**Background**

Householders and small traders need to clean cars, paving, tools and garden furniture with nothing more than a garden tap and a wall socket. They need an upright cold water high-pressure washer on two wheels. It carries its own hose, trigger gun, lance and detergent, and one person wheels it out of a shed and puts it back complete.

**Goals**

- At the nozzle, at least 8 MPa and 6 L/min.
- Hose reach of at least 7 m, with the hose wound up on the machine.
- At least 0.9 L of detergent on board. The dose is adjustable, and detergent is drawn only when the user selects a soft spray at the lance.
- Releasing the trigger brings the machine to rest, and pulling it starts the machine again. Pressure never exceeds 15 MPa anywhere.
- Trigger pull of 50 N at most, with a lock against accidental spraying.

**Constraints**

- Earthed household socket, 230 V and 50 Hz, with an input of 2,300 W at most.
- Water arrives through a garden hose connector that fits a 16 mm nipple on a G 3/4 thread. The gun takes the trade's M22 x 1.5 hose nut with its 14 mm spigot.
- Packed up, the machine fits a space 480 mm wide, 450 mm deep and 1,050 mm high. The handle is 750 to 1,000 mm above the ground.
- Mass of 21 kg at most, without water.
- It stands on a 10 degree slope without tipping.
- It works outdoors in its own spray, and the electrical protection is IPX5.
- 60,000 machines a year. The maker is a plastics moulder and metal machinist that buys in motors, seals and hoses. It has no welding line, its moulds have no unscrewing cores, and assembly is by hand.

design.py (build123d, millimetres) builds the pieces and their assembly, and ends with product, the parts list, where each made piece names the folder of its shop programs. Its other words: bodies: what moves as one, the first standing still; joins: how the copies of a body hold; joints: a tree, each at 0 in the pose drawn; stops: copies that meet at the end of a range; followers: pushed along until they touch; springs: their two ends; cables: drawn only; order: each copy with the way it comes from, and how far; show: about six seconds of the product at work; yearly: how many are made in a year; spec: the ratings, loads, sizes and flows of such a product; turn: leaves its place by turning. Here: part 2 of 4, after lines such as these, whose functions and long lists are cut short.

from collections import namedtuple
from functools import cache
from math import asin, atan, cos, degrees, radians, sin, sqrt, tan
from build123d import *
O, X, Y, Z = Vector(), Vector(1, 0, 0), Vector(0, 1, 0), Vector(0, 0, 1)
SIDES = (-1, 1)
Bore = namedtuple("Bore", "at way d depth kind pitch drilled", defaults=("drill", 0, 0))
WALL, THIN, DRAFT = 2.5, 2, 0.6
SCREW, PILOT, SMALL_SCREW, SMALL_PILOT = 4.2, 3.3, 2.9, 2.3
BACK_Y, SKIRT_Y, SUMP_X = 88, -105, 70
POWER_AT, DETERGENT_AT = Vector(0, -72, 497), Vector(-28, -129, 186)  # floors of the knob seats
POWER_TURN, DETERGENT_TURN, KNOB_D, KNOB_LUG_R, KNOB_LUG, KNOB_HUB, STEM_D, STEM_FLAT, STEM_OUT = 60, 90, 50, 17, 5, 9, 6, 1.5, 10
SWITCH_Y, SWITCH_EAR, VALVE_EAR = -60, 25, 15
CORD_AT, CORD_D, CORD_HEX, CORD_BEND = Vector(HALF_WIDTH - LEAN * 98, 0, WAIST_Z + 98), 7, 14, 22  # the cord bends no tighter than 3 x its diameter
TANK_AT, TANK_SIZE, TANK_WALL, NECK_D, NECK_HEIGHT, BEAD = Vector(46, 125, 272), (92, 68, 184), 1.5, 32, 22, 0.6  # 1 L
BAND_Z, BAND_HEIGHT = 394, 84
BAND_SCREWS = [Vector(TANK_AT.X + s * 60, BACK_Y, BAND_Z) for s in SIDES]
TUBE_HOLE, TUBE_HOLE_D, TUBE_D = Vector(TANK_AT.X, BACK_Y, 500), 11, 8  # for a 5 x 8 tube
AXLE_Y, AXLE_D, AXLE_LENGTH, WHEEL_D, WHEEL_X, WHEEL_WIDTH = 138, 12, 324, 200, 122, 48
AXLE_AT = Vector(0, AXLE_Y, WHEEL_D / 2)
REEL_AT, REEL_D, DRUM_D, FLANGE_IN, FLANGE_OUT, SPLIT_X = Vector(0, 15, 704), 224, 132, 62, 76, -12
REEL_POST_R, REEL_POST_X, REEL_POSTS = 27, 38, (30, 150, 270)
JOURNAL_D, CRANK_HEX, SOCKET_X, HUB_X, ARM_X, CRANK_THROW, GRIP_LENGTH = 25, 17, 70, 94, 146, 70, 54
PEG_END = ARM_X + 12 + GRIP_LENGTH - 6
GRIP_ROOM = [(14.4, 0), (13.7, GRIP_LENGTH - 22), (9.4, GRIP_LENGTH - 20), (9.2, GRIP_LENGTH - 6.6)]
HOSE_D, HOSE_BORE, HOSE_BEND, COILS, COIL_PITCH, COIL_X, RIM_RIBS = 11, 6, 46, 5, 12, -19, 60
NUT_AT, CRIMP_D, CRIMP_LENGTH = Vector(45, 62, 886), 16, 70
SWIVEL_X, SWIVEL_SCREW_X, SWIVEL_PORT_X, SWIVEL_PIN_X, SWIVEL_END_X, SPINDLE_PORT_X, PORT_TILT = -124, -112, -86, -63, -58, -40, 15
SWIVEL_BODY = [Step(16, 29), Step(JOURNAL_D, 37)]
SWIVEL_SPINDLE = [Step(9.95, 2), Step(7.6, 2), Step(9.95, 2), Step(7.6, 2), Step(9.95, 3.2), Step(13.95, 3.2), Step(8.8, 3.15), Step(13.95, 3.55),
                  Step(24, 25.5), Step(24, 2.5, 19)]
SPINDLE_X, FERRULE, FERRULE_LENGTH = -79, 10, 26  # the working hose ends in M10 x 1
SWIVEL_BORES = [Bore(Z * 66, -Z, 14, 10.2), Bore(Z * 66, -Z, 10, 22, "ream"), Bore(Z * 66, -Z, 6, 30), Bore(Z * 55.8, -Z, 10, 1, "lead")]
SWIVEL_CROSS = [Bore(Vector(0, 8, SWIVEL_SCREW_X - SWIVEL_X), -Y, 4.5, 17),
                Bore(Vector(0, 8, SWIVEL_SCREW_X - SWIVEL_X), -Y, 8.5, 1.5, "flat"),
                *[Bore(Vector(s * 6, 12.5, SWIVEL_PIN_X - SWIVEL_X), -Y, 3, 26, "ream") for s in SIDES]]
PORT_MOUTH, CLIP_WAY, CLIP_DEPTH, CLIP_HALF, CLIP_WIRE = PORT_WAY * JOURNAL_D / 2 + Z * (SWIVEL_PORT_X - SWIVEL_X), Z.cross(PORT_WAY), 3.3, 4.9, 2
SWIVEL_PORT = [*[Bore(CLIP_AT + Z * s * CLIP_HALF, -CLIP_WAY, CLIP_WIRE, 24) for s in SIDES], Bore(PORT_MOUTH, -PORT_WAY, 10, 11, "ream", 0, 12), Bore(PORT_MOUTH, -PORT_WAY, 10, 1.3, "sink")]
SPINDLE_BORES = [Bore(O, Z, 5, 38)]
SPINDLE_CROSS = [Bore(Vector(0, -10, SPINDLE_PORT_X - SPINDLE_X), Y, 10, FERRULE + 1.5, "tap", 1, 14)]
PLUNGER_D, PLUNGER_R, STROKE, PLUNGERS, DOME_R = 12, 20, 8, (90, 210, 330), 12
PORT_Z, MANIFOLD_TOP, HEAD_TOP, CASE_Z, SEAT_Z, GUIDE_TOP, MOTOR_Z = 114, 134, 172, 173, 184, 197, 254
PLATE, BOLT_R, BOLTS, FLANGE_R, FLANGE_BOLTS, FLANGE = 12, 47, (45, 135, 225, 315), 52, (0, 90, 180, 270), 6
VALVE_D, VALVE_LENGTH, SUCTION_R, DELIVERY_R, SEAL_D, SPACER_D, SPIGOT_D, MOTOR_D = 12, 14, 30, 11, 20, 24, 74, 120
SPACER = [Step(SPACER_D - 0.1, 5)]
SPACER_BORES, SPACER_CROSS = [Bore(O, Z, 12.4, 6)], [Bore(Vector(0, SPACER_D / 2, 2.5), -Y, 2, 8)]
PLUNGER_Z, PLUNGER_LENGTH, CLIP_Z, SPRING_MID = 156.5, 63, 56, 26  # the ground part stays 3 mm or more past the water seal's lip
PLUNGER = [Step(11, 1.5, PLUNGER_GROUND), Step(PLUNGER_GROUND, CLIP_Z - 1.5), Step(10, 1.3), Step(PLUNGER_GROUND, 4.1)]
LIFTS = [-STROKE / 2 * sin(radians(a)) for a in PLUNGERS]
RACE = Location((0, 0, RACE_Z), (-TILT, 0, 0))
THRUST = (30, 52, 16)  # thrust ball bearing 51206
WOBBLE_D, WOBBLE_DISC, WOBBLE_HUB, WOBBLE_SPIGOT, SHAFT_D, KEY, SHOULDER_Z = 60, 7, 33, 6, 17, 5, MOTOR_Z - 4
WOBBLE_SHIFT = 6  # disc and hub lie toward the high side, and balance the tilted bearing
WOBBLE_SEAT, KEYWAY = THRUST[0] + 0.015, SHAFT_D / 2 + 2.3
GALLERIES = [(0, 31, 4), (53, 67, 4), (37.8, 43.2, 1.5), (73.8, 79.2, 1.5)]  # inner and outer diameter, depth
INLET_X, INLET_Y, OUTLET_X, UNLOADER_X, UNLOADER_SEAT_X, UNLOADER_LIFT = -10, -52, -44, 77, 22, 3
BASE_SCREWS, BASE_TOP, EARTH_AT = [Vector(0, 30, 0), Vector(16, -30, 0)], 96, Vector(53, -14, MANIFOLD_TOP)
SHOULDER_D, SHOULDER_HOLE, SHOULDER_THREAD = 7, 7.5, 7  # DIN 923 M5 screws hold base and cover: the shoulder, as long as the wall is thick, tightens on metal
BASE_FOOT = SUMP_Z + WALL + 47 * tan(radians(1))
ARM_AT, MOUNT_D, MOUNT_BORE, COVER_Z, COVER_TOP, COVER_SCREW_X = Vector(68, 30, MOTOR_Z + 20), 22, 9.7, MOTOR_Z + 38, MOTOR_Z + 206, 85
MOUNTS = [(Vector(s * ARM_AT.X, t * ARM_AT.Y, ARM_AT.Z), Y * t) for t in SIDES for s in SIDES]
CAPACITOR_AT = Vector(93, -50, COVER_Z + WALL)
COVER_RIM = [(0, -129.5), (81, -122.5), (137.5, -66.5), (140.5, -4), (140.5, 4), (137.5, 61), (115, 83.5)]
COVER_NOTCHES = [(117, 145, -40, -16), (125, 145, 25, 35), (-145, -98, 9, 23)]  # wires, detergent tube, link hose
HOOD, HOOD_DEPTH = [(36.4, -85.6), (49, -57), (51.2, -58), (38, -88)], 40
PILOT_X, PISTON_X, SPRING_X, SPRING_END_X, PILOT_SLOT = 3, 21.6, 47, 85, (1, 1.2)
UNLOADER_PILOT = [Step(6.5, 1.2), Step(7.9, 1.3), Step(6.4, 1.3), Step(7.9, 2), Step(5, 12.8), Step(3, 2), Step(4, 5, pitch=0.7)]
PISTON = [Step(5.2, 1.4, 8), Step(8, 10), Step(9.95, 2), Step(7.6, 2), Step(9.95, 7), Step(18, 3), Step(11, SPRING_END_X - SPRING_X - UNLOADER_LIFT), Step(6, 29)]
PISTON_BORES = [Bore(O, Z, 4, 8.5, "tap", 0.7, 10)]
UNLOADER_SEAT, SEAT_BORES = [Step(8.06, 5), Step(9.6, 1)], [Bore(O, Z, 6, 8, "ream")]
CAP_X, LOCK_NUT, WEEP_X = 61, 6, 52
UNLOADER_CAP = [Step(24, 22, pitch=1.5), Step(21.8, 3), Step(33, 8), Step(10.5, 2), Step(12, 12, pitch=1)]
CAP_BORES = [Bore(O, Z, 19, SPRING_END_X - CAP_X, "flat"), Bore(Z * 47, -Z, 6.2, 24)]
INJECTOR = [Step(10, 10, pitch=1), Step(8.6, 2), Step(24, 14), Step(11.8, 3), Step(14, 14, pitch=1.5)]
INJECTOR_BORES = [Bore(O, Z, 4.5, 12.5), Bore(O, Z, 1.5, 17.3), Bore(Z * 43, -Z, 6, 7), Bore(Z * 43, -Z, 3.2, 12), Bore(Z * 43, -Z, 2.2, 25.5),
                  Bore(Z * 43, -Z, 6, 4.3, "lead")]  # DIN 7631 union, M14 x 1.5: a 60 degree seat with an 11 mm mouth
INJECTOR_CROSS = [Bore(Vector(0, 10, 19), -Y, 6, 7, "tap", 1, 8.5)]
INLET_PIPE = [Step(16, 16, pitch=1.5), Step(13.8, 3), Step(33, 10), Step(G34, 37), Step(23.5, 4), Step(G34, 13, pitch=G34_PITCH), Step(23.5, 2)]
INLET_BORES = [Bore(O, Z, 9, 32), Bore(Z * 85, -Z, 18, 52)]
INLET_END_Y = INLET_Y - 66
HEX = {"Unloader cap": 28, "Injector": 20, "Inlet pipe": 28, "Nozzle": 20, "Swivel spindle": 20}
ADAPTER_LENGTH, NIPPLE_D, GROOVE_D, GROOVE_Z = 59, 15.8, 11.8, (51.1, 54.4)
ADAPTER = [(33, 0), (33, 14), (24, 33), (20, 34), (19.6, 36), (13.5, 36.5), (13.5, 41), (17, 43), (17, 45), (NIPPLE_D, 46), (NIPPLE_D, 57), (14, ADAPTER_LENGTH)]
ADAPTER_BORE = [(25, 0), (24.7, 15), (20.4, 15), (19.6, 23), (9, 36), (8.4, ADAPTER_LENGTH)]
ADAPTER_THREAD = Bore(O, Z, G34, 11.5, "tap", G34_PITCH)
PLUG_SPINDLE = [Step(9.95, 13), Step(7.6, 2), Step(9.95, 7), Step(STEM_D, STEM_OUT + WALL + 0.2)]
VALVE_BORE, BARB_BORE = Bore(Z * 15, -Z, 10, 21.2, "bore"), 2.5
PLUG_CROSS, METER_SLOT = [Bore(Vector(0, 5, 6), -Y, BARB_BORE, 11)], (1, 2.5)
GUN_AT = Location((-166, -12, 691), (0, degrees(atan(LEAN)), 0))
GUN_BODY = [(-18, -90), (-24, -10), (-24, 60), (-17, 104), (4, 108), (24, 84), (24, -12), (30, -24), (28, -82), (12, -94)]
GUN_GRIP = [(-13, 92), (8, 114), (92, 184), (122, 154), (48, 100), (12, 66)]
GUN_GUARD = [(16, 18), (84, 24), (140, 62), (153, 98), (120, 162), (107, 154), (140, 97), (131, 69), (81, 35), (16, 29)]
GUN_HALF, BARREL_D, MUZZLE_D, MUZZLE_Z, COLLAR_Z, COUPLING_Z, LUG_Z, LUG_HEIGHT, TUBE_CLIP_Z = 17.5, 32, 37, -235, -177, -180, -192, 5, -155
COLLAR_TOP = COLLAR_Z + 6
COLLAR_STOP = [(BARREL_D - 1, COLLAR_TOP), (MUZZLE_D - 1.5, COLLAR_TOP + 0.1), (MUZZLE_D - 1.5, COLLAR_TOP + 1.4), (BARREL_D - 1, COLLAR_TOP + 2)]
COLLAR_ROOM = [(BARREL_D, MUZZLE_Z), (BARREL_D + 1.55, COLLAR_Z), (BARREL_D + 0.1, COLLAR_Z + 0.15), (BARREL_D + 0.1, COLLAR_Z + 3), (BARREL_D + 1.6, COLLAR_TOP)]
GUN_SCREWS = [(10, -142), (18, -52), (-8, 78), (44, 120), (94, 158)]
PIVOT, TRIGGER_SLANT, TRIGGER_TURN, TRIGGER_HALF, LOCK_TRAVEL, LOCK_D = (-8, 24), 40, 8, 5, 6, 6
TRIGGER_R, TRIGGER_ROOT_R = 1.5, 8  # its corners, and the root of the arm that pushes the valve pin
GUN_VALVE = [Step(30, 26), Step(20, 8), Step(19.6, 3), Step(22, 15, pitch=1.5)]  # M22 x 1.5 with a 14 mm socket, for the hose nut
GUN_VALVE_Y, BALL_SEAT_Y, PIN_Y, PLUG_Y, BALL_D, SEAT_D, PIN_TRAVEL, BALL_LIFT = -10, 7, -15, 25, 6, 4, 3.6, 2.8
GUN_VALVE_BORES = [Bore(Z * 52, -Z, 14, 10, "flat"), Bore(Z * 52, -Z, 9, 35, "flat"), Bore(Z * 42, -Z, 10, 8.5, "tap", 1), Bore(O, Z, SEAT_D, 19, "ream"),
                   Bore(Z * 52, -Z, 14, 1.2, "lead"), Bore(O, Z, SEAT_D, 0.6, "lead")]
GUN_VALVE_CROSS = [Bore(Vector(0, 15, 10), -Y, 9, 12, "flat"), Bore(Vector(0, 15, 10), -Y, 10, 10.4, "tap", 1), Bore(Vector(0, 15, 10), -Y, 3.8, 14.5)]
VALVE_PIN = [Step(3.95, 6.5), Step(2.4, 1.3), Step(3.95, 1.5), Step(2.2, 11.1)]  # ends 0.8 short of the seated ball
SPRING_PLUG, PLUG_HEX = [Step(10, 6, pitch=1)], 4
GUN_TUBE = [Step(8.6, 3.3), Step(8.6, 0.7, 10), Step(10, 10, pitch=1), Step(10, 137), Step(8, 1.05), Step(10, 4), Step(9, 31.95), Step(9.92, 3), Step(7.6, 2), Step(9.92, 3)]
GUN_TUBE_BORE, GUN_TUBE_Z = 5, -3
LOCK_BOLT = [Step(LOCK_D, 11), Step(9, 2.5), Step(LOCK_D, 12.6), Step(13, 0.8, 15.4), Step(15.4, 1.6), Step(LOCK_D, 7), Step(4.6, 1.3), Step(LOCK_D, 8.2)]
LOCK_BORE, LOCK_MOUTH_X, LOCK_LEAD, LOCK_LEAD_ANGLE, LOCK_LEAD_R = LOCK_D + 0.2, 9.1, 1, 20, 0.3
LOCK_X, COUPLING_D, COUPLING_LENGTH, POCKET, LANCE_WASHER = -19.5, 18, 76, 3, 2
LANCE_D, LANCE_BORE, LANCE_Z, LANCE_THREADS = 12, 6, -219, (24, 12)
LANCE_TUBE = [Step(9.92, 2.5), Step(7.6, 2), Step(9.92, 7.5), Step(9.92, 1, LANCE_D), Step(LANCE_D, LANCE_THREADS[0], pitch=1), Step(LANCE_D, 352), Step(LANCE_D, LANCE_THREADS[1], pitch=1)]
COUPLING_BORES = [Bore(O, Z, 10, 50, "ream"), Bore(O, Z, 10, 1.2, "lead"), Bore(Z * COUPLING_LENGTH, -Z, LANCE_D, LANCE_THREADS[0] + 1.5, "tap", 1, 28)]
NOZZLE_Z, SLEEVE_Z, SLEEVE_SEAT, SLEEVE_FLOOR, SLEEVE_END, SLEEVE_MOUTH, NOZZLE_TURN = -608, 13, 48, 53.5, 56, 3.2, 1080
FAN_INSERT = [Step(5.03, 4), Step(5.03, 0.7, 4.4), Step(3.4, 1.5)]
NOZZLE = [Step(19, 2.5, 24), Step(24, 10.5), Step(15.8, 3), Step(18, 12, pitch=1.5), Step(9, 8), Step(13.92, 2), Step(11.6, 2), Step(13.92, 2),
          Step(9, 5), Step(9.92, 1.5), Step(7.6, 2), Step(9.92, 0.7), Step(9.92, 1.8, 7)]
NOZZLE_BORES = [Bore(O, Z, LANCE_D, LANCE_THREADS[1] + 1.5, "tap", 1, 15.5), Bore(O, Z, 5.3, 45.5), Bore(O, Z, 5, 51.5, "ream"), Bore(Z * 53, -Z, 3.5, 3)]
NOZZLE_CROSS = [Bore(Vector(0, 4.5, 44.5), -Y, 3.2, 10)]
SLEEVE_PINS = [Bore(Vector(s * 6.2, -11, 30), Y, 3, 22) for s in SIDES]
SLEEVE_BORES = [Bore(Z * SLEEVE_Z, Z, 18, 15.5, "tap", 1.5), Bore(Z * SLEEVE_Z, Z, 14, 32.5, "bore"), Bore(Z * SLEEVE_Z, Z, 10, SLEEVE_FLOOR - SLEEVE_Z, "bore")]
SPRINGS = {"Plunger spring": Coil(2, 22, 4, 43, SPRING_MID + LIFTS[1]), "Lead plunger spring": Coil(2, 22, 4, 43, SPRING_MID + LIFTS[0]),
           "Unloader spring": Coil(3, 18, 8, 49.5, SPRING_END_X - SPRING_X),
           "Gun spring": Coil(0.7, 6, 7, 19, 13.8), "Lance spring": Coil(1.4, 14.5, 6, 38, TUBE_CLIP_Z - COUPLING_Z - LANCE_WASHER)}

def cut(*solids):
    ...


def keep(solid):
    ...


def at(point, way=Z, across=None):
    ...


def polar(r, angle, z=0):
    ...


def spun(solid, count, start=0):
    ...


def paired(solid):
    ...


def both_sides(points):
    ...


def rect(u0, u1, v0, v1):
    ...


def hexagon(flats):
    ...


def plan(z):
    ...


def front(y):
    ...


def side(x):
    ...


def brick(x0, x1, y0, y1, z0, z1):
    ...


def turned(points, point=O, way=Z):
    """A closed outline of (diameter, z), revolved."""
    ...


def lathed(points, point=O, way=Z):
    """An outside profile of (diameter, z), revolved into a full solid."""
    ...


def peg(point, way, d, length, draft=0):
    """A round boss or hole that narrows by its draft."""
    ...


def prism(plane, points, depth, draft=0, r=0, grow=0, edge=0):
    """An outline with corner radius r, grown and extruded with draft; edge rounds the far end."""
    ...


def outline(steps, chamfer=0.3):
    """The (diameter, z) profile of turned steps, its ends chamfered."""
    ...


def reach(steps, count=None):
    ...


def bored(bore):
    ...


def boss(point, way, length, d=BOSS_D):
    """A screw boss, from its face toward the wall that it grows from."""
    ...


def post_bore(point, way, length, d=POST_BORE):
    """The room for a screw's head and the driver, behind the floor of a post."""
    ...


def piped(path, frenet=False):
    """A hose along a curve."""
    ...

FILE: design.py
def band_form(t):
    (w, d, _), x = TANK_SIZE, TANK_AT.X
    points = [(x - w / 2 - 5.5, BACK_Y - t), (x + w / 2 + 5.5, BACK_Y - t), (x + w / 2 + 3.5, TANK_AT.Y + d / 2 + 3.5), (x - w / 2 - 3.5, TANK_AT.Y + d / 2 + 3.5)]
    solid = prism(plan(BAND_Z - 60), points, 120, grow=-t)
    return solid.fillet(10 - t, solid.edges().filter_by(Axis.Z).sort_by(Axis.Y)[2:]) & brick(-50, 150, BACK_Y - t, 200, 300, 500)

def make_tank_holder():
    low, high = BAND_Z - BAND_HEIGHT / 2, BAND_Z + BAND_HEIGHT / 2
    with BuildPart() as holder:
        add(band_form(0))
        add(prism(front(BACK_Y), rect(BAND_SCREWS[0].X - 7, BAND_SCREWS[1].X + 7, BAND_Z - 20, BAND_Z + 20), -3, r=5))
        cut(band_form(WALL), *[peg(p, Y, SCREW + 0.4, 4) for p in BAND_SCREWS])
        keep(prism(side(-50), [(BACK_Y, low - 6), (170, low + 6), (170, high - 6), (BACK_Y, high - 4)], 200))
    return holder.part


# ---------------------------------------------------------------- Reel. Each half lies with its outer face toward +z.
def reel_windows(t):
    wedge = prism(plan(FLANGE_IN - t), [(40, -16), (112, -58), (112, 58), (40, 16)], 16 + t, -6, 8, t)
    return spun(wedge & peg(Z * (FLANGE_IN - t), Z, REEL_D - 30 + 2 * t, 16 + t, -6), 5)


@cache
def flange_form(t):
    return lathed([(REEL_D - 2 * t, FLANGE_IN - t), (REEL_D - 1 - 2 * t, FLANGE_OUT - 3 - t / 2), (REEL_D - 7 - t, FLANGE_OUT - t)]) - reel_windows(t)


def reel_half(start):
    length = FLANGE_OUT - 1 - start
    with BuildPart() as half:
        add(flange_form(0))
        cut(flange_form(WALL))
        add(peg(Z * start, Z, DRUM_D - 1.3, length, -0.5) - peg(Z * start, Z, DRUM_D - 5, length, 0.5) - reel_windows(0))
        add(spun(prism(plan(FLANGE_IN + 0.5), rect(REEL_D / 2 - 13.2, REEL_D / 2 - 2, -0.6, 0.6), FLANGE_OUT - FLANGE_IN - 2.5, -0.5), RIM_RIBS, 3))
    return half.part


def reel_bores():
    return [post_bore(polar(REEL_POST_R, a, -REEL_POST_X), Z, 130, 9) for a in REEL_POSTS] + [peg(Z * -SWIVEL_END_X, Z, JOURNAL_D + 0.3, 20, -0.5)]


def make_reel_left():
    with BuildPart() as half:
        add(reel_half(-SPLIT_X))
        cut(prism(plan(-SPLIT_X - 1), rect(20, 72, -2, 66), 28, 3, 3))  # the hose leaves the drum here
        add([peg(polar(REEL_POST_R, a, -REEL_POST_X), Z, 13, FLANGE_OUT - 1 + REEL_POST_X, -0.5) for a in REEL_POSTS])
        add([peg(Z * 55, Z, 30, 20, -0.5), peg(Z * 49, Z, 27, 7, -0.5)])
        cut(*reel_bores(), prism(plan(-SWIVEL_END_X), hexagon(HEX["Swivel spindle"] - 0.08), -10, -0.5), *[peg(polar(REEL_POST_R, a, -REEL_POST_X), Z, SCREW + 0.4, 4) for a in REEL_POSTS])
    return half.part


def crank_socket():
    return prism(plan(SOCKET_X), hexagon(CRANK_HEX), 30, -0.5).rotate(Axis.Z, 30) + peg(Z * SOCKET_X, -Z, PILOT, 17)


def make_reel_right():
    posts = [polar(REEL_POST_R, 180 - a, REEL_POST_X) for a in REEL_POSTS]
    with BuildPart() as half:
        add(reel_half(SPLIT_X))
        add([boss(p, Z, FLANGE_OUT - 1 - REEL_POST_X) for p in posts] + [boss(Z * (SOCKET_X - 19), Z, 17)])
        add(lathed([(24.6, SOCKET_X - 3), (25, FLANGE_OUT - 1), (24.4, HUB_X)]))
        # An eye on the rim, for tying down the hose
        eye = prism(plan(FLANGE_IN), rect(106, 118, -16, 16), 10, 1, 2) - prism(plan(FLANGE_IN), rect(112.6, 115.6, -13.5, 13.5), 10, -1) - flange_form(1)
        add(eye.rotate(Axis.Z, 282))
        cut(crank_socket(), *[peg(p, Z, PILOT, 34) for p in posts])
    return half.part


def arm_form(t):
    return prism(plan(ARM_X - t), [(-17, -18), (CRANK_THROW + 14, -12), (CRANK_THROW + 14, 12), (-17, 18)], 12, 2, 11, -t, 3.5 - t)


def crank_bore():
    return lathed([(10, SOCKET_X + 3), (11, HUB_X + 4), (18.6, HUB_X + 4), (19.8, ARM_X + 13)])


def grip_bore():
    return lathed([(9, ARM_X + 8), (8.4, PEG_END - 20), (5, PEG_END - 17.5)], X * CRANK_THROW)


def make_crank():
    with BuildPart() as crank:
        add(arm_form(0))
        cut(arm_form(3))
        add([peg(Z * (ARM_X + 10), -Z, JOURNAL_D + 0.17, ARM_X + 9 - HUB_X, 0.5), prism(plan(SOCKET_X), hexagon(CRANK_HEX - 0.15), HUB_X + 2 - SOCKET_X, -0.5)])
        add(lathed([(14, ARM_X + 11), (13.3, PEG_END - 17), (9, PEG_END - 15), (8.7, PEG_END)], X * CRANK_THROW))
        cut(crank_bore(), grip_bore(), peg(Z * SOCKET_X, Z, SCREW + 0.4, 4), peg(Vector(CRANK_THROW, 0, PEG_END), -Z, PILOT, 15))
    return crank.part


def make_crank_grip():
    with BuildPart() as grip:
        add(turned([(14, 0), (20, 0), (19, GRIP_LENGTH), (14, GRIP_LENGTH), (13.6, GRIP_LENGTH - 6.6), (0, GRIP_LENGTH - 6.6), (0, 0)]))
        add(spun(prism(plan(0), rect(8.5, 13.5, -1.4, 1.4), GRIP_LENGTH - 1, DRAFT, 1), 12))
        cut(lathed(GRIP_ROOM))
    return grip.part


def fitting(steps, bores=(), flats=0):
    """A turned piece with its holes, from round bar or from hexagon bar."""
    with BuildPart() as piece:
        add(lathed(outline(steps)))
        if flats:
            keep(prism(plan(0), hexagon(flats), reach(steps)))
        if bores:
            cut(*map(bored, bores))
    return piece.part


def make_swivel_body():
    return fitting(SWIVEL_BODY, SWIVEL_BORES + SWIVEL_CROSS + SWIVEL_PORT)


def make_swivel_spindle():
    return fitting(SWIVEL_SPINDLE, SPINDLE_BORES + SPINDLE_CROSS, HEX["Swivel spindle"])


# ---------------------------------------------------------------- Pump
def down(r, angles, z, *hole):
    return [Bore(polar(r, a, z), -Z, *hole) for a in angles]


def up(r, angles, z, *hole):
    return [Bore(polar(r, a, z), Z, *hole) for a in angles]


CASE_BELOW = [*up(PLUNGER_R, PLUNGERS, CASE_Z, SPACER_D, 2, "bore"), *up(PLUNGER_R, PLUNGERS, CASE_Z, SEAL_D, 6, "bore"),
              *up(PLUNGER_R, PLUNGERS, CASE_Z, PLUNGER_D, GUIDE_TOP - CASE_Z + 1.5, "ream"), *up(BOLT_R, BOLTS, CASE_Z, 8, 21.5, "tap", 1.25, 24),
              *up(PLUNGER_R, PLUNGERS, CASE_Z + 2, SEAL_D, 0.8, "lead")]
CASE_ABOVE = [*down(FLANGE_R, FLANGE_BOLTS, MOTOR_Z, 6.6, FLANGE + 1), Bore(Z * MOTOR_Z, -Z, SPIGOT_D, 1.5, "lead")]


def case_room():
    """The oil chamber, round the three guides."""
    guides = [lathed([(30, CASE_Z), (29, SEAT_Z - 3), (24, SEAT_Z), (17.4, SEAT_Z), (16.4, GUIDE_TOP)], polar(PLUNGER_R, a)) for a in PLUNGERS]
    return lathed([(67, CASE_Z + 4), (70, CASE_Z + 5.5), (SPIGOT_D - 0.8, MOTOR_Z + 1)]) - guides


def case_cores():
    return [peg(polar(BOLT_R, a, MOTOR_Z + 1), -Z, 11, 56, 1.6) for a in BOLTS]


def case_pins():
    """The cored leads of the guides, seal seats and bolt holes."""
    guide = [(SPACER_D - 1, CASE_Z - 1), (SPACER_D - 1.4, CASE_Z + 1.5), (SEAL_D - 1, CASE_Z + 1.5), (SEAL_D - 1.5, CASE_Z + 5.5), (PLUNGER_D - 0.6, CASE_Z + 5.5), (10.2, GUIDE_TOP)]
    return [lathed(guide, polar(PLUNGER_R, a)) for a in PLUNGERS] + [peg(polar(BOLT_R, a, CASE_Z - 1), Z, 6.4, 21, 1.6) for a in BOLTS]


def case_casting(stock=0):
    """The oil housing as cast, with stock on its two faces and round its flange."""
    rim, low = MOTOR_D + 2 * stock, CASE_Z - stock
    with BuildPart() as casting:
        add(lathed([(77, low), (80, MOTOR_Z - FLANGE - 2), (84, MOTOR_Z - FLANGE), (rim, MOTOR_Z - FLANGE), (rim + stock, MOTOR_Z + stock)]))
        add([peg(polar(BOLT_R, a, low), Z, 15, MOTOR_Z - 1 - low, -0.7) for a in BOLTS])
        add(spun(prism(plan(low), rect(37, BOLT_R, -4, 4), MOTOR_Z - 1 - low, -0.7), 4, BOLTS[0]))
        cut(case_room(), *case_cores(), *case_pins())
    return casting.part


def make_oil_housing():
    with BuildPart() as housing:
        add(case_casting())
        cut(peg(Z * MOTOR_Z, -Z, SPIGOT_D, 8), *map(bored, CASE_BELOW + CASE_ABOVE))
    return housing.part


HEAD_ABOVE = [*down(PLUNGER_R, PLUNGERS, HEAD_TOP, SPACER_D, 2, "bore"), *down(PLUNGER_R, PLUNGERS, HEAD_TOP, SEAL_D, 7, "bore"), *down(PLUNGER_R, PLUNGERS, HEAD_TOP, 16, 21, "flat"),
              *down(PLUNGER_R, PLUNGERS, HEAD_TOP - 2, SEAL_D, 1, "lead")]
HEAD_BELOW = [b for r in (SUCTION_R, DELIVERY_R) for hole in ((VALVE_D, VALVE_LENGTH, "bore"), (8, 22, "flat"), (VALVE_D, 0.5, "lead")) for b in up(r, PLUNGERS, MANIFOLD_TOP, *hole)]

HEAD_BELOW += up(BOLT_R, BOLTS, MANIFOLD_TOP, 9, CASE_Z - MANIFOLD_TOP + 1)


def square(z, height):
    """The outline that head and manifold share, rounded about their four bolts."""
    half = BOLT_R / sqrt(2) + 10
    return prism(plan(z), rect(-half, half, -half, half), height, 3, 10)


def head_forging(stock=0):
    """Four pads leave a gap to the oil housing, by which a leaking seal drains."""
    with BuildPart() as forging:
        add(square(MANIFOLD_TOP - stock, HEAD_TOP - MANIFOLD_TOP + stock))
        add([peg(polar(BOLT_R, a, HEAD_TOP), Z, 15, CASE_Z + stock - HEAD_TOP, 20) for a in BOLTS])
    return forging.part


def make_pump_head():
    with BuildPart() as head:
        add(head_forging())
        cut(*map(bored, HEAD_ABOVE + HEAD_BELOW))
    return head.part


PORT = Z * PORT_Z
INLET_PORT, OUTLET_PORT, UNLOADER_PORT = PORT + Vector(INLET_X, INLET_Y), PORT + X * OUTLET_X, PORT + X * UNLOADER_X
MANIFOLD_ABOVE = [Bore(Z * MANIFOLD_TOP, -Z, VALVE_D, VALVE_LENGTH, "bore"), Bore(Z * MANIFOLD_TOP, -Z, 6, 20), Bore(Vector(13.4, 0, MANIFOLD_TOP), -Z, 4, 20),
                  Bore(Vector(SUCTION_R, 0, MANIFOLD_TOP), -Z, 5, 20), Bore(Vector(INLET_X, -sqrt(SUCTION_R**2 - INLET_X**2), MANIFOLD_TOP), -Z, 6.5, 20),
                  *down(BOLT_R, BOLTS, MANIFOLD_TOP, 9, PLATE + 2), Bore(EARTH_AT, -Z, 4, 6.5, "tap", 0.7, 8), Bore(Z * (MANIFOLD_TOP - GALLERIES[0][2]), -Z, VALVE_D, 0.5, "lead")]
MANIFOLD_BELOW = [Bore(p + Z * BASE_TOP, Z, 5, 10, "tap", 0.8, 13) for p in BASE_SCREWS]
MANIFOLD_BELOW += [Bore(Vector(WEEP_X, 0, BASE_TOP), Z, 4, 8)]  # drains the unloader's spring chamber, away from the stop switch
INLET_HOLES = [Bore(INLET_PORT, Y, 20, 1.15, "flat"), Bore(INLET_PORT, Y, 16, 21.5, "tap", 1.5, 25)]
OUTLET_HOLES = [Bore(OUTLET_PORT, X, 15, 1.15, "flat"), Bore(OUTLET_PORT, X, 10, 14, "tap", 1, 47.2)]
# The bore of the unloader's pilot and seat is reamed in one set-up with the piston's guide, so that the cone meets its seat all round
UNLOADER_HOLES = [Bore(UNLOADER_PORT, -X, 22.5, 33.5, "flat"), Bore(UNLOADER_PORT, -X, 24, 21, "tap", 1.5),
                  Bore(UNLOADER_PORT, -X, 10, UNLOADER_X - UNLOADER_SEAT_X + UNLOADER_SEAT[1].length, "ream"), Bore(UNLOADER_PORT, -X, 8, UNLOADER_X - PILOT_X + 2, "ream"),
                  Bore(UNLOADER_PORT - X * 33.5, -X, 10, 1, "lead")]


def manifold_forging(stock=0):
    top = plan(MANIFOLD_TOP + stock)
    with BuildPart() as forging:
        add(square(top.origin.Z, -PLATE - stock))
        add([prism(top, rect(OUTLET_X - 3, 40, -15, 15), -34 - stock, 3, 5, edge=2.5), prism(top, rect(30, UNLOADER_X + 3, -19.5, 19.5), -37.5 - stock, 3, 5, edge=2.5),
             prism(top, rect(INLET_X - 15, INLET_X + 15, INLET_Y - 3, 0), -34 - stock, 3, 5, edge=2.5)])
        add([peg(p + top.origin, -Z, 17, top.origin.Z - BASE_TOP, 3) for p in BASE_SCREWS])
    return forging.part


def make_manifold():
    with BuildPart() as manifold:
        add(manifold_forging())
        keep(brick(OUTLET_X, UNLOADER_X, INLET_Y, 50, BASE_TOP, MANIFOLD_TOP))
        cut(*[turned(rect(inner, outer, MANIFOLD_TOP - depth, MANIFOLD_TOP)) for inner, outer, depth in GALLERIES])
        cut(*map(bored, MANIFOLD_ABOVE + MANIFOLD_BELOW + INLET_HOLES + OUTLET_HOLES + UNLOADER_HOLES))
    return manifold.part


WOBBLE_AT = RACE * Location(Z * THRUST[2])
SHAFT_IN_WOBBLE = WOBBLE_AT.inverse()


def wobble_forging(stock=0):
    disc = [(WOBBLE_D - 1.2, -stock), (WOBBLE_D, WOBBLE_DISC / 2), (WOBBLE_D - 1.2, WOBBLE_DISC), (WOBBLE_HUB + 8, WOBBLE_DISC), (WOBBLE_HUB + 3, WOBBLE_DISC + 2), (WOBBLE_HUB, 19)]
    return lathed([(WOBBLE_SEAT + 2 * stock, -WOBBLE_SPIGOT - stock), (WOBBLE_SEAT + 3.2 * stock, -stock)]) + lathed(disc, Y * -WOBBLE_SHIFT)


def make_wobble_plate():
    with BuildPart() as plate:
        add(wobble_forging())
        cut(*[SHAFT_IN_WOBBLE * s for s in (peg(Z * SHOULDER_Z, Z, 60, 20), peg(Z * MOTOR_Z, -Z, SHAFT_D, 50), brick(0, KEYWAY, -KEY / 2, KEY / 2, MOTOR_Z - 50, MOTOR_Z))])
    return plate.part


def make_plunger():
    edge = PLUNGER[-1].d / 2
    with BuildPart() as plunger:
        add(lathed(outline(PLUNGER)[:-2] + [(2 * edge, PLUNGER_LENGTH)]))
        keep(peg(O, Z, 20, PLUNGER_LENGTH - 5) + Solid.make_sphere(DOME_R).translate(Z * (PLUNGER_LENGTH - DOME_R)))
    return plunger.part


def make_seal_spacer():
    return fitting(SPACER, SPACER_BORES + SPACER_CROSS)


def make_unloader_piston():
    return fitting(PISTON, PISTON_BORES)


def make_unloader_pilot():
    width, depth = PILOT_SLOT
    with BuildPart() as head:
        add(fitting(UNLOADER_PILOT))
        cut(brick(-5, 5, -width / 2, width / 2, 0, depth))
    return head.part


def make_unloader_seat():
    return fitting(UNLOADER_SEAT, SEAT_BORES)


def make_unloader_cap():
    return fitting(UNLOADER_CAP, CAP_BORES, HEX["Unloader cap"])


def make_injector():
    return fitting(INJECTOR, INJECTOR_BORES + INJECTOR_CROSS, HEX["Injector"])


def make_inlet_pipe():
    return fitting(INLET_PIPE, INLET_BORES, HEX["Inlet pipe"])


def adapter_blank():
    with BuildPart() as adapter:
        add(lathed(ADAPTER))
        cut(lathed(ADAPTER_BORE), *spun(prism(side(15.6), rect(-8, 8, -1, 24), 3), 6))
    return adapter.part


def make_inlet_adapter():
    with BuildPart() as adapter:
        add(adapter_blank())
        cut(bored(ADAPTER_THREAD), turned(rect(GROOVE_D, NIPPLE_D + 1, *GROOVE_Z)))
    return adapter.part


def barb_bore():
    return peg(X * 24, -X, BARB_BORE + 0.3, 21, 0.5)


def valve_blank():
    """The detergent valve as moulded, about the crossing of its bore and barbs."""
    barb = lathed([(5.4, 0), (5.4, 17), (6.4, 17.1), (5, 24)], O, X)
    with BuildPart() as body:
        add([lathed([(16, -9), (16.4, 0), (16, 15)]), *paired(barb), prism(plan(-1.5), rect(-4.5, 4.5, -VALVE_EAR - 4.5, VALVE_EAR + 4.5), 3, r=4)])
        cut(peg(Z * 15, -Z, 9.8, 21.2, 0.5), *spun(barb_bore(), 2), *[peg(Vector(0, s * VALVE_EAR, -2), Z, SMALL_SCREW + 0.3, 4) for s in SIDES])
    return body.part


def make_detergent_valve():
    with BuildPart() as body:
        add(valve_blank())
        cut(bored(VALVE_BORE))
    return body.part


def make_detergent_spindle():
    (width, floor), z = METER_SLOT, PLUG_CROSS[0].at.Z
    with BuildPart() as spindle:
        add(fitting(PLUG_SPINDLE, PLUG_CROSS))
        cut(brick(-5, 5, STEM_FLAT, 5, reach(PLUG_SPINDLE) - STEM_OUT + 0.5, 50), *spun(brick(-5, 5, floor, 6, z - width / 2, z + width / 2), 2))
    return spindle.part


def cover_form(t):
    height = COVER_TOP - COVER_Z
    return lathed([(154 - 2 * t, -t), (150 - 2 * t, 105), (138 - 2 * t, height - 18), (128 - 2 * t, height - 5 - t / 2), (112, height - t)])


def make_motor_cover():
    with BuildPart() as cover:
        add([cover_form(0), prism(plan(0), both_sides(COVER_RIM), WALL), prism(plan(0), HOOD + [(-x, y) for x, y in HOOD[::-1]], -HOOD_DEPTH, DRAFT)])
        cut(*[brick(*notch, 0, WALL) for notch in COVER_NOTCHES])
        cut(cover_form(WALL), peg(Vector(CAPACITOR_AT.X, CAPACITOR_AT.Y), Z, 8.5, 3), *[peg(X * s * COVER_SCREW_X, Z, SHOULDER_HOLE, 3) for s in SIDES])
        cut(*spun(prism(plan(160), [(12, -2.5), (48, -4.5), (48, 4.5), (12, 2.5)], 10, r=2), 10))
    return cover.part


def base_form(t):
    return prism(plan(BASE_FOOT - t), rect(-48, 48, -42, 42), BASE_TOP - BASE_FOOT, 1, 10, -t, 4.5 - t)


def make_pump_base():
    with BuildPart() as base:
        add(base_form(0))
        cut(base_form(WALL), *[peg(p + Z * BASE_TOP, -Z, SHOULDER_HOLE, 3) for p in BASE_SCREWS])
    return base.part


def make_motor_mount():
    with BuildPart() as mount:
        add(turned([(MOUNT_BORE, 0), (28, 0), (28, 6), (MOUNT_D, 6), (MOUNT_D - 0.3, 20), (MOUNT_BORE, 20)]))
    return mount.part


def make_spring(name):
    coil = SPRINGS[name]
    with BuildPart() as spring:
        add(turned(rect(coil.outer - 2 * coil.wire, coil.outer, 0, coil.fitted)))
    return spring.part


# ---------------------------------------------------------------- Gun and lance
def on_trigger(along, across, turn=0):
    """A place beside the trigger's root, with the trigger turned."""
    return tuple(Vector(PIVOT) + polar(along, TRIGGER_SLANT + turn) + polar(across, TRIGGER_SLANT + turn + 90))[:2]


LOCK_AT = on_trigger(34, 6.5 + LOCK_D / 2, TRIGGER_TURN)
TRIGGER = [(PIN_Y, -4), (PIN_Y, 15), on_trigger(0, -6), on_trigger(50, -6), (90, 89), (118, 106), (107.8, 118), (103.4, 115.7), (104, 108), (84, 98.5),
           on_trigger(50, 6), on_trigger(-5, 6), (PIN_Y - 6, 20), (PIN_Y - 6, -4)]


@cache
def gun_form(t):
    """The right half of the gun."""
    with BuildPart() as form:
        add(lathed([(BARREL_D - 0.05 - 2 * t, MUZZLE_Z - 1), (BARREL_D + 1.5 - 2 * t, COLLAR_Z - t), (BARREL_D - 2 * t, COLLAR_Z + 0.1 - t), (BARREL_D - 2 * t, -40)]).rotate(Axis.Z, 180))
        add(prism(side(0), GUN_BODY, GUN_HALF - t, 1.5, 9, -t, 8 - t))
        add(prism(side(0), GUN_GRIP, 15 - t, 1.5, 12, -t, 11 - t))
        add(prism(side(0), GUN_GUARD, 9 - t, 1.5, 5, -t, 3.5 - t))
        keep(prism(side(0), rect(-50, 200, MUZZLE_Z + t, 200), 30, 1))
    return form.part


def gun_openings():
    """What the shells leave open along their parting: trigger slot, valve neck, tube and bayonet. The trigger rests on the slot's end."""
    pushed = LUG_Z + POCKET
    key = peg(Z * (MUZZLE_Z - 1), Z, COUPLING_D + 0.2, COUPLING_Z - MUZZLE_Z + 1) + brick(-4.2, 4.2, -13.4, 13.4, MUZZLE_Z - 1, pushed + 0.5)
    key += brick(-4.2, 4.2, -20, 20, pushed + 0.5, pushed + 4) & gun_form(THIN)
    slot = [on_trigger(28, -6.1), on_trigger(46, -6.1), (40, 62), (36, 84), (18, 70)]
    return [prism(side(-1), slot, TRIGGER_HALF + 1.6, 1), prism(front(15), rect(-10.1, 10.1, -10.7, 10.7), -12, r=10), peg(Z * -181, Z, 10.2, 170), key]


def bayonet_ribs(way):
    """Pushed in against its spring, the lance's lug turns from the entry stop over the low rib to the high one; the spring then seats it between the two.
    The guide rib ends the push, bears the coupling and keeps the washer in. The thick ribs take the water's thrust from the lugs and from the clip on the gun tube."""
    pushed = LUG_Z + POCKET
    thick = [rect(-24, 24, LUG_Z - 4, LUG_Z), rect(-24, 24, TUBE_CLIP_Z + 1.1, TUBE_CLIP_Z + 5.1)]
    guide, entry = rect(-24, 24, pushed + LUG_HEIGHT + 0.15, COUPLING_Z - 1), rect(way * 5, way * 24, pushed + 1, pushed + 3)
    high, low = rect(way * 4.25, way * 6, -220, COUPLING_Z - 2), rect(-way * 6, -way * 4.25, -220, pushed - 0.6)
    return [prism(side(0), r, 20, -0.5) for r in (*thick, guide, high, low, entry)]


def gun_half(posts):
    skin = gun_form(1)
    with BuildPart() as half:
        add(gun_form(0))
        cut(gun_form(THIN))
        add(turned(COLLAR_STOP).rotate(Axis.Z, 180).split(Plane.YZ))
        add([prism(side(0), r, 20, -0.5) & skin for r in (rect(-24, 30, -34, -32.4), rect(-24, 30, -120, -118.4), rect(16.3, 17.9, -22, 22))])
        add([rib & skin for rib in bayonet_ribs(-1 if posts else 1)])
        add([boss(Vector(0, *p), X, 20, 9.4 if posts else 6.4) & skin for p in GUN_SCREWS])
        add([boss(Vector(TRIGGER_HALF + 0.3, *PIVOT), X, 20, 9) & skin, boss(Vector(-LOCK_X - 11 + LOCK_TRAVEL + 0.1 if posts else LOCK_MOUTH_X, *LOCK_AT), X, 20, LOCK_D + 4) & skin])
        cut(*gun_openings(), peg(Vector(0, *PIVOT), X, 5.05, 12.5), peg(Vector(0, *LOCK_AT), X, LOCK_BORE, 20))
        if not posts:
            mouth = Vector(LOCK_MOUTH_X, *LOCK_AT)
            cut(peg(mouth, X, LOCK_BORE + 2 * LOCK_LEAD * tan(radians(LOCK_LEAD_ANGLE)), LOCK_LEAD, LOCK_LEAD_ANGLE))
            fillet(half.edges().filter_by(GeomType.CIRCLE).sort_by_distance(mouth)[:2], LOCK_LEAD_R)
        cut(*[peg(Vector(0, *p), X, SMALL_SCREW + 0.3, 4) + post_bore(Vector(0, *p), X, 20, 6.2) if posts else peg(Vector(0, *p), X, SMALL_PILOT, 12.6) for p in GUN_SCREWS])
        cut(*[prism(side(14.2), [(y - 8, z + 9), (y + 8, z - 9), (y + 10, z - 7.4), (y - 6, z + 10.6)], 2) for y, z in ((56, 131), (65, 138), (74, 145))])
        cut(prism(side(GUN_HALF - 0.6), rect(-6, 8, -80, -4), 2, r=6))
    return half.part


def make_gun_shell_right():
    return gun_half(False)


def make_gun_shell_left():
    return gun_half(True).mirror(Plane.YZ)


def collar_slits():
    return spun(prism(plan(COLLAR_TOP), rect(12, 22, -4, 4), -18, DRAFT), 4, 45)


def make_muzzle_collar():
    """Snaps over both shells, and holds them shut round the bayonet"""
    with BuildPart() as collar:
        add(lathed([(MUZZLE_D - 1.1, MUZZLE_Z), (MUZZLE_D, COLLAR_TOP)]))
        cut(lathed(COLLAR_ROOM), *collar_slits())
    return collar.part


def make_trigger():
    pocket = [on_trigger(8, -3.5), on_trigger(49, -3.5), (88.7, 91.2), (114.3, 106.5), (107.3, 114), (106.5, 106.3), (85.3, 96.3), on_trigger(51, 3.5), on_trigger(8, 3.5)]
    with BuildPart() as trigger:
        with BuildSketch(Plane.YZ) as profile:
            Polygon(*TRIGGER, align=None)
            root, *corners = profile.vertices().sort_by_distance(TRIGGER[1])
            fillet(corners, TRIGGER_R)
            fillet(profile.vertices().sort_by_distance(root)[0], TRIGGER_ROOT_R)
        extrude(amount=TRIGGER_HALF)
        draft(trigger.faces().sort_by(Axis.X)[1:-1], Plane.YZ, DRAFT)
        mirror(about=Plane.YZ)
        cut(*paired(prism(side(1.3), pocket, 5, -2) + peg(Vector(1.3, -15.2, 19.8), X, 4.4, 5, -2)), peg(Vector(-6, *PIVOT), X, 5.2, 12))
        cut(*paired(peg(Vector(1.3, -17.4, 14.2), X, 2.4, 5, -2)))  # cores the root
    return trigger.part


def make_trigger_lock():
    return fitting(LOCK_BOLT)

def make_gun_valve():
    return fitting(GUN_VALVE, GUN_VALVE_BORES + GUN_VALVE_CROSS)


def make_valve_pin():
    return fitting(VALVE_PIN)


def make_spring_plug():
    with BuildPart() as plug:
        add(fitting(SPRING_PLUG))
        cut(prism(plan(0), hexagon(PLUG_HEX), 6))
    return plug.part


def make_gun_tube():
    return fitting(GUN_TUBE, [Bore(O, Z, GUN_TUBE_BORE, reach(GUN_TUBE))])


def coupling_pins():
    return [peg(Z * z, way, 9.8, COUPLING_LENGTH / 2, 0.5) for z, way in ((0, Z), (COUPLING_LENGTH, -Z))]


def coupling_blank():
    lug_end = COUPLING_Z - LUG_Z
    with BuildPart() as coupling:
        add(peg(O, Z, COUPLING_D, COUPLING_LENGTH))
        add(paired(prism(side(0), rect(-4, 4, lug_end - LUG_HEIGHT, lug_end), 12.6, 0.5, 0.8)))
        cut(*coupling_pins())
    return coupling.part


def make_lance_coupling():
    with BuildPart() as coupling:
        add(coupling_blank())
        cut(*map(bored, COUPLING_BORES))
    return coupling.part


def make_lance_tube():
    return fitting(LANCE_TUBE, [Bore(O, Z, LANCE_BORE, reach(LANCE_TUBE))])


def make_nozzle():
    return fitting(NOZZLE, NOZZLE_BORES + NOZZLE_CROSS, HEX["Nozzle"])


def vee(z, depth, angle):
    """The slot across a nozzle's face that spreads its jet into a fan."""
    half = depth * tan(radians(angle / 2))
    return prism(side(-12), [(0, z - depth), (half, z), (-half, z)], 24)


def sleeve_room():
    return lathed([(16.8, SLEEVE_Z), (16.5, 31.5), (13.8, 32), (13.4, SLEEVE_SEAT - 2.5), (9.7, SLEEVE_SEAT), (9.5, SLEEVE_FLOOR), (SLEEVE_MOUTH + 0.2, SLEEVE_FLOOR), (SLEEVE_MOUTH, SLEEVE_END)])


def sleeve_blank():
    with BuildPart() as sleeve:
        add(lathed([(23.6, SLEEVE_Z), (22, SLEEVE_SEAT - 4), (18, SLEEVE_SEAT + 2), (17, SLEEVE_END)]))
        add(spun(prism(plan(SLEEVE_Z), rect(9, 15, -1.4, 1.4), SLEEVE_SEAT - SLEEVE_Z, DRAFT, 1), 8))
        cut(sleeve_room(), vee(SLEEVE_END, 1.7, 120))
    return sleeve.part


def make_nozzle_sleeve():
    with BuildPart() as sleeve:
        add(sleeve_blank())
        cut(*map(bored, SLEEVE_BORES + SLEEVE_PINS))
    return sleeve.part


# ---------------------------------------------------------------- Bought parts
def ring(bore, outer, height):
    return turned(rect(bore, outer, 0, height))


def o_ring(bore, cord):
    return Solid.make_torus((bore + cord) / 2, cord / 2)


def lip_seal(height):
    """A U-seal as it is sold; its lips point to -z."""
    return turned([(PLUNGER_D, height), (SEAL_D, height), (SEAL_D + 0.4, 0), (18, 0), (16, height / 2), (13.5, 0), (PLUNGER_D - 1.2, 0)])


def tapping(d, length):
    return lathed([(0.2 * d, -length), (d, 0.8 * d - length), (d, 0), (1.9 * d, 0), (1.9 * d, 0.48 * d), (1.24 * d, 0.83 * d)])


def cap_screw(d, length, head):
    return lathed([(0.85 * d, -length), (d, 0.6 - length), (d, 0), (head, 0), (head, 0.9 * d), (0.9 * head, d)]) - prism(plan(d), hexagon(0.78 * d), -0.55 * d)


def pan_screw(d, length, head, height):
    return lathed([(0.76 * d, -length), (d, 0.6 - length), (d, 0), (head, 0), (head, height - 2), (0.6 * head, height)])


def shoulder_screw():
    tip = -WALL - SHOULDER_THREAD
    return lathed([(3.8, tip), (5, tip + 0.6), (5, -WALL), (SHOULDER_D, -WALL), (SHOULDER_D, 0), (11, 0), (11, 2.2), (10, 2.7)]) - brick(-6, 6, -0.6, 0.6, 1.4, 3)


def make_motor():
    with BuildPart() as motor:
        add(lathed([(69.8, -6), (SPIGOT_D - 0.1, -6), (SPIGOT_D - 0.1, -5), (69.8, -5), (69.8, -1.6), (SPIGOT_D - 0.1, -1.6), (SPIGOT_D - 0.1, 0), (MOTOR_D, 0), (MOTOR_D, 14), (112, 18), (112, 40),
                    (122, 42), (122, 140), (116, 142), (112, 168), (40, 172)]))
        add(spun(brick(58, 70, -1.2, 1.2, 44, 138), 30))
        low, high = ARM_AT.Z - MOTOR_Z - 9, ARM_AT.Z - MOTOR_Z + 9
        add(paired(brick(45, ARM_AT.X + 9, -ARM_AT.Y, ARM_AT.Y, low, high) + brick(60, COVER_SCREW_X + 7, -7, 7, low, high) + peg(Vector(COVER_SCREW_X, 0, high), Z, 14, COVER_Z - MOTOR_Z - high)))
        add([peg(p - Z * MOTOR_Z, way, 10, 18) for p, way in MOUNTS] + [brick(-24, 24, -70, -50, 8, 32)])
        cut(peg(Z * -6, Z, 64, 5), peg(Z * -6, Z, 20.1, 180), *[peg(polar(FLANGE_R, a), Z, 6, 13) for a in FLANGE_BOLTS])
        cut(*[peg(Vector(s * COVER_SCREW_X, 0, COVER_Z - MOTOR_Z), -Z, 5, 13) for s in SIDES])
    return motor.part


def make_key():
    return brick(SHAFT_D / 2 - 3, SHAFT_D / 2 + 2, -KEY / 2, KEY / 2, -16, -2)


def make_motor_rotor():
    z = SHOULDER_Z - MOTOR_Z
    with BuildPart() as rotor:
        add(lathed([(SHAFT_D + 0.02, z - 20), (SHAFT_D + 0.02, z), (20, z), (20, 172.2), (30, 172.2), (30, 175), (112, 175), (112, 177), (24, 180), (24, 192)]))
        add(spun(brick(10, 56, -1, 1, 176, 196), 9))
        cut(make_key().translate(Z * z))
    return rotor.part


def make_thrust_bearing():
    bore, outer, height = THRUST
    return turned([(bore + 2, 0), (outer, 0), (outer, 5), (outer - 3, 5), (outer - 3, 11), (outer, 11), (outer, height), (bore, height), (bore, 11), (bore + 2, 11)])


def make_check_valve():
    """A cartridge with seat, poppet, spring and cage, and windows at both ends; it passes water toward +z."""
    return ring(7, VALVE_D + 0.04, VALVE_LENGTH) - [peg(Z * z - way * 7, way, 3.4, 14) for way in (X, Y) for z in (2.2, VALVE_LENGTH - 2.2)]


def e_clip(groove, thickness):
    return ring(groove, 2 * groove, thickness) - prism(plan(-1), [(-0.42 * groove, 0), (0.42 * groove, 0), (0.46 * groove, 11), (-0.46 * groove, 11)], 3)


def make_strainer():
    return turned([(14, 2.4), (23.5, 2.4), (23.5, 0), (17, 0), (13, -24), (9, -24), (9, -23), (11.5, -23), (14, 0)])


def make_barb():
    return lathed([(6, -6), (6, 0), (10, 0), (10, 8), (5, 8), (5, 13), (6.2, 13), (4.6, 19)]) - peg(Z * -6, Z, 2.5, 25)


def make_power_switch():
    body = brick(-18, 18, -20, 20, -34, -3) + brick(-SWITCH_EAR - 5, SWITCH_EAR + 5, -8, 8, -3, 0)
    return body - [peg(Z * -10, Z, STEM_D + 0.1, 11), *[peg(Vector(s * SWITCH_EAR, 0, -4), Z, SMALL_SCREW + 0.3, 5) for s in SIDES]]


def make_switch_spindle():
    out = SWITCH_Y - POWER_AT.Y
    return peg(Z * -10, Z, STEM_D, 10 + out + STEM_OUT) - brick(-5, 5, STEM_FLAT, 5, out + 0.5, 50)


def make_stop_switch():
    return brick(-14, 14, -11, 11, 0, 42) - [peg(O, Z, 12, 15), peg(O, Z, 7, 22), peg(O, Z, 4.1, 30)]


def make_capacitor():
    return lathed([(8, -12), (8, 0), (44, 0), (45, 92), (40, 95)])


def make_strain_relief():
    """Moulded onto the cord; its hexagon neck keys into the shells, and its flanges take the pull."""
    flanges = [peg(Z * -12, Z, 20, 8.8), lathed([(21, 0.3), (21, 3), (12, 4), (10, 9)])]
    return prism(plan(-4), hexagon(CORD_HEX), 5) + flanges - peg(Z * -12, Z, CORD_D, 25)


def make_grommet():
    return turned([(TUBE_D, -WALL - 1.5), (14, -WALL - 1.5), (14, -WALL), (TUBE_HOLE_D, -WALL), (TUBE_HOLE_D, 0), (14, 0), (14, 1.5), (TUBE_D, 1.5)])


def make_plug():
    """A 16 A earthed plug: 4.8 mm pins at 19 mm."""
    body = lathed([(11, 0), (13, 14), (24, 16), (26, 32), (39, 33), (39, 37), (36, 37), (36, 54)])
    return body + [peg(Vector(s * 9.5, 0, 53), Z, 4.8, 20) for s in SIDES]


def make_fan_insert():
    end = reach(FAN_INSERT)
    return lathed(outline(FAN_INSERT, 0.2)) - [bored(Bore(O, Z, 1.6, end - 0.9)), vee(end, 1.3, 60)]


def make_hose_clip():
    legs = [Edge.make_line((s * CLIP_HALF, 0, 0), (s * CLIP_HALF, 0, 23)) for s in SIDES]
    path = Wire([legs[0], Edge.make_three_point_arc((-CLIP_HALF, 0, 0), (0, 0, -CLIP_HALF), (CLIP_HALF, 0, 0)), legs[1]])
    return Solid.sweep(Face(Wire.make_circle(CLIP_WIRE / 2, Plane(path @ 0, z_dir=path % 0))), path)


LINK_X, SWIVEL_PORT_WAY = -105, Vector(0, sin(radians(PORT_TILT)), -cos(radians(PORT_TILT)))
INJECTOR_END = OUTLET_X + reach(INJECTOR, 2) - reach(INJECTOR)


def make_link_hose():
    port, elbow, end = REEL_AT + X * SWIVEL_PORT_X + SWIVEL_PORT_WAY * JOURNAL_D / 2, Vector(LINK_X, 0, PORT_Z), PORT + X * INJECTOR_END
    spigot = [(9, -10.5), (9.9, -10), (9.9, -8.2), (10.3, -7.5), (9.9, -6.8), (9.9, -CLIP_DEPTH - 1.1), (7.7, -CLIP_DEPTH - 1.1), (7.7, 1.1 - CLIP_DEPTH), (9.9, 1.1 - CLIP_DEPTH),
              (9.9, 0.2), (14, 0.2), (14, FERRULE_LENGTH)]
    with BuildPart() as hose:
        add(piped(Edge.make_spline([elbow + Z * 36, (LINK_X, 8, 220), (LINK_X, 16, 290), (LINK_X + 8, 24, 380), (SWIVEL_PORT_X + 6, 32, 480), (SWIVEL_PORT_X, 36, 575),
                                    port + SWIVEL_PORT_WAY * FERRULE_LENGTH], [Z, -SWIVEL_PORT_WAY])))
        add([lathed(spigot, port, SWIVEL_PORT_WAY), peg(elbow - Z * 8, Z, 15, 44), lathed([(21, 0), (21, 18), (13, 20), (13, INJECTOR_END + 14 - LINK_X)], end + X * 14, -X)])
        cut(peg(end, X, 14, 14) - peg(end, X, 10.95, 3, 30), peg(elbow - X * 2.5, X, HOSE_BORE - 0.4, 40), peg(elbow - Z * 3, Z, HOSE_BORE, 39),
            peg(port - SWIVEL_PORT_WAY * 11, SWIVEL_PORT_WAY, 5, FERRULE_LENGTH + 11))
    return hose.part


def make_working_hose():
    """Its crimped elbow points along the drum, so that the hose leaves it in one wide bend."""
    helix = Edge.make_helix(COIL_PITCH, COIL_PITCH * COILS, (DRUM_D + HOSE_D) / 2, (0, 0, COIL_X))
    port, elbow, way = Vector(0, -10, SPINDLE_PORT_X), Vector(0, -HOSE_BEND, SPINDLE_PORT_X), Vector(3, 0, 1).normalized()
    start, pull = elbow + way * FERRULE_LENGTH, 0.57 * HOSE_BEND
    lead = Edge.make_bezier(start, start + way * pull, helix @ 0 - (helix % 0) * pull, helix @ 0)
    end = lathed([(10, -FERRULE), (10, 0.2), (15, 0.2), (15, HOSE_BEND - 2)], port, -Y) + peg(elbow, way, 14, FERRULE_LENGTH)
    return (end - [peg(port + Y * FERRULE, -Y, HOSE_BORE + 0.4, HOSE_BEND + 4), peg(elbow, way, HOSE_BORE, FERRULE_LENGTH)]).fuse(piped(lead), piped(helix, True))


def make_hose_nut():
    """The hand nut, M22 x 1.5, round the 14 mm spigot of its crimp sleeve."""
    sleeve = [(CRIMP_D - 1, -CRIMP_LENGTH), (CRIMP_D, 4 - CRIMP_LENGTH), (CRIMP_D, 0)]
    nut = lathed(sleeve + [(31, 0), (31, 48), (27, 50)]) + spun(brick(14, 16.5, -1.2, 1.2, 1, 47), 18)
    return nut - [turned(rect(13.9, 22, 36, 50)), peg(Z * 45, Z, 22, 5), peg(Z * -CRIMP_LENGTH, Z, HOSE_BORE, CRIMP_LENGTH + 45)]


# ---------------------------------------------------------------- Places
def in_gun(y, z, x=0):
    return (GUN_AT * Location((x, y, z))).position


def gun_way(way):
    return (GUN_AT * Location(way)).position - GUN_AT.position


def plunger_at(k, z):
    return polar(PLUNGER_R, PLUNGERS[k], z + LIFTS[k])


def names(name, count, first=1):
    return [f"{name}-{k}" for k in range(first, first + count)]


SWITCH_AT, STOP_X = Vector(0, SWITCH_Y, POWER_AT.Z), CAP_X + reach(UNLOADER_CAP, 3)
KNOBS_AT = [at(p - Y * 0.3, -Y, X) for p in (POWER_AT, DETERGENT_AT)]
SPINDLE_AT, SWIVEL_AT = at(REEL_AT + X * SPINDLE_X, X, Y), at(REEL_AT + X * SWIVEL_X, X, -Z)
LEFT_AT, CRANK_AT = at(REEL_AT, -X, Y), at(REEL_AT, X, -Z)
INJECTOR_AT = at(OUTLET_PORT + X * reach(INJECTOR, 2), -X, -Z)
BARB_AT = INJECTOR_AT * at(INJECTOR_CROSS[0].at, Y)
ADAPTER_AT = at(Vector(INLET_X, INLET_END_Y + 13, PORT_Z), -Y, X)
WHEELS_AT = [at(AXLE_AT + X * s * WHEEL_X, X * s, Y) for s in SIDES]
NOZZLE_AT, PLUG_AT = GUN_AT * at(Z * NOZZLE_Z, -Z), Vector(137, 95, 552)
TANK_TOP = TANK_AT + Z * (TANK_SIZE[2] + NECK_HEIGHT)
SPRING_SEAT_Y = PLUG_Y - SPRINGS["Gun spring"].fitted
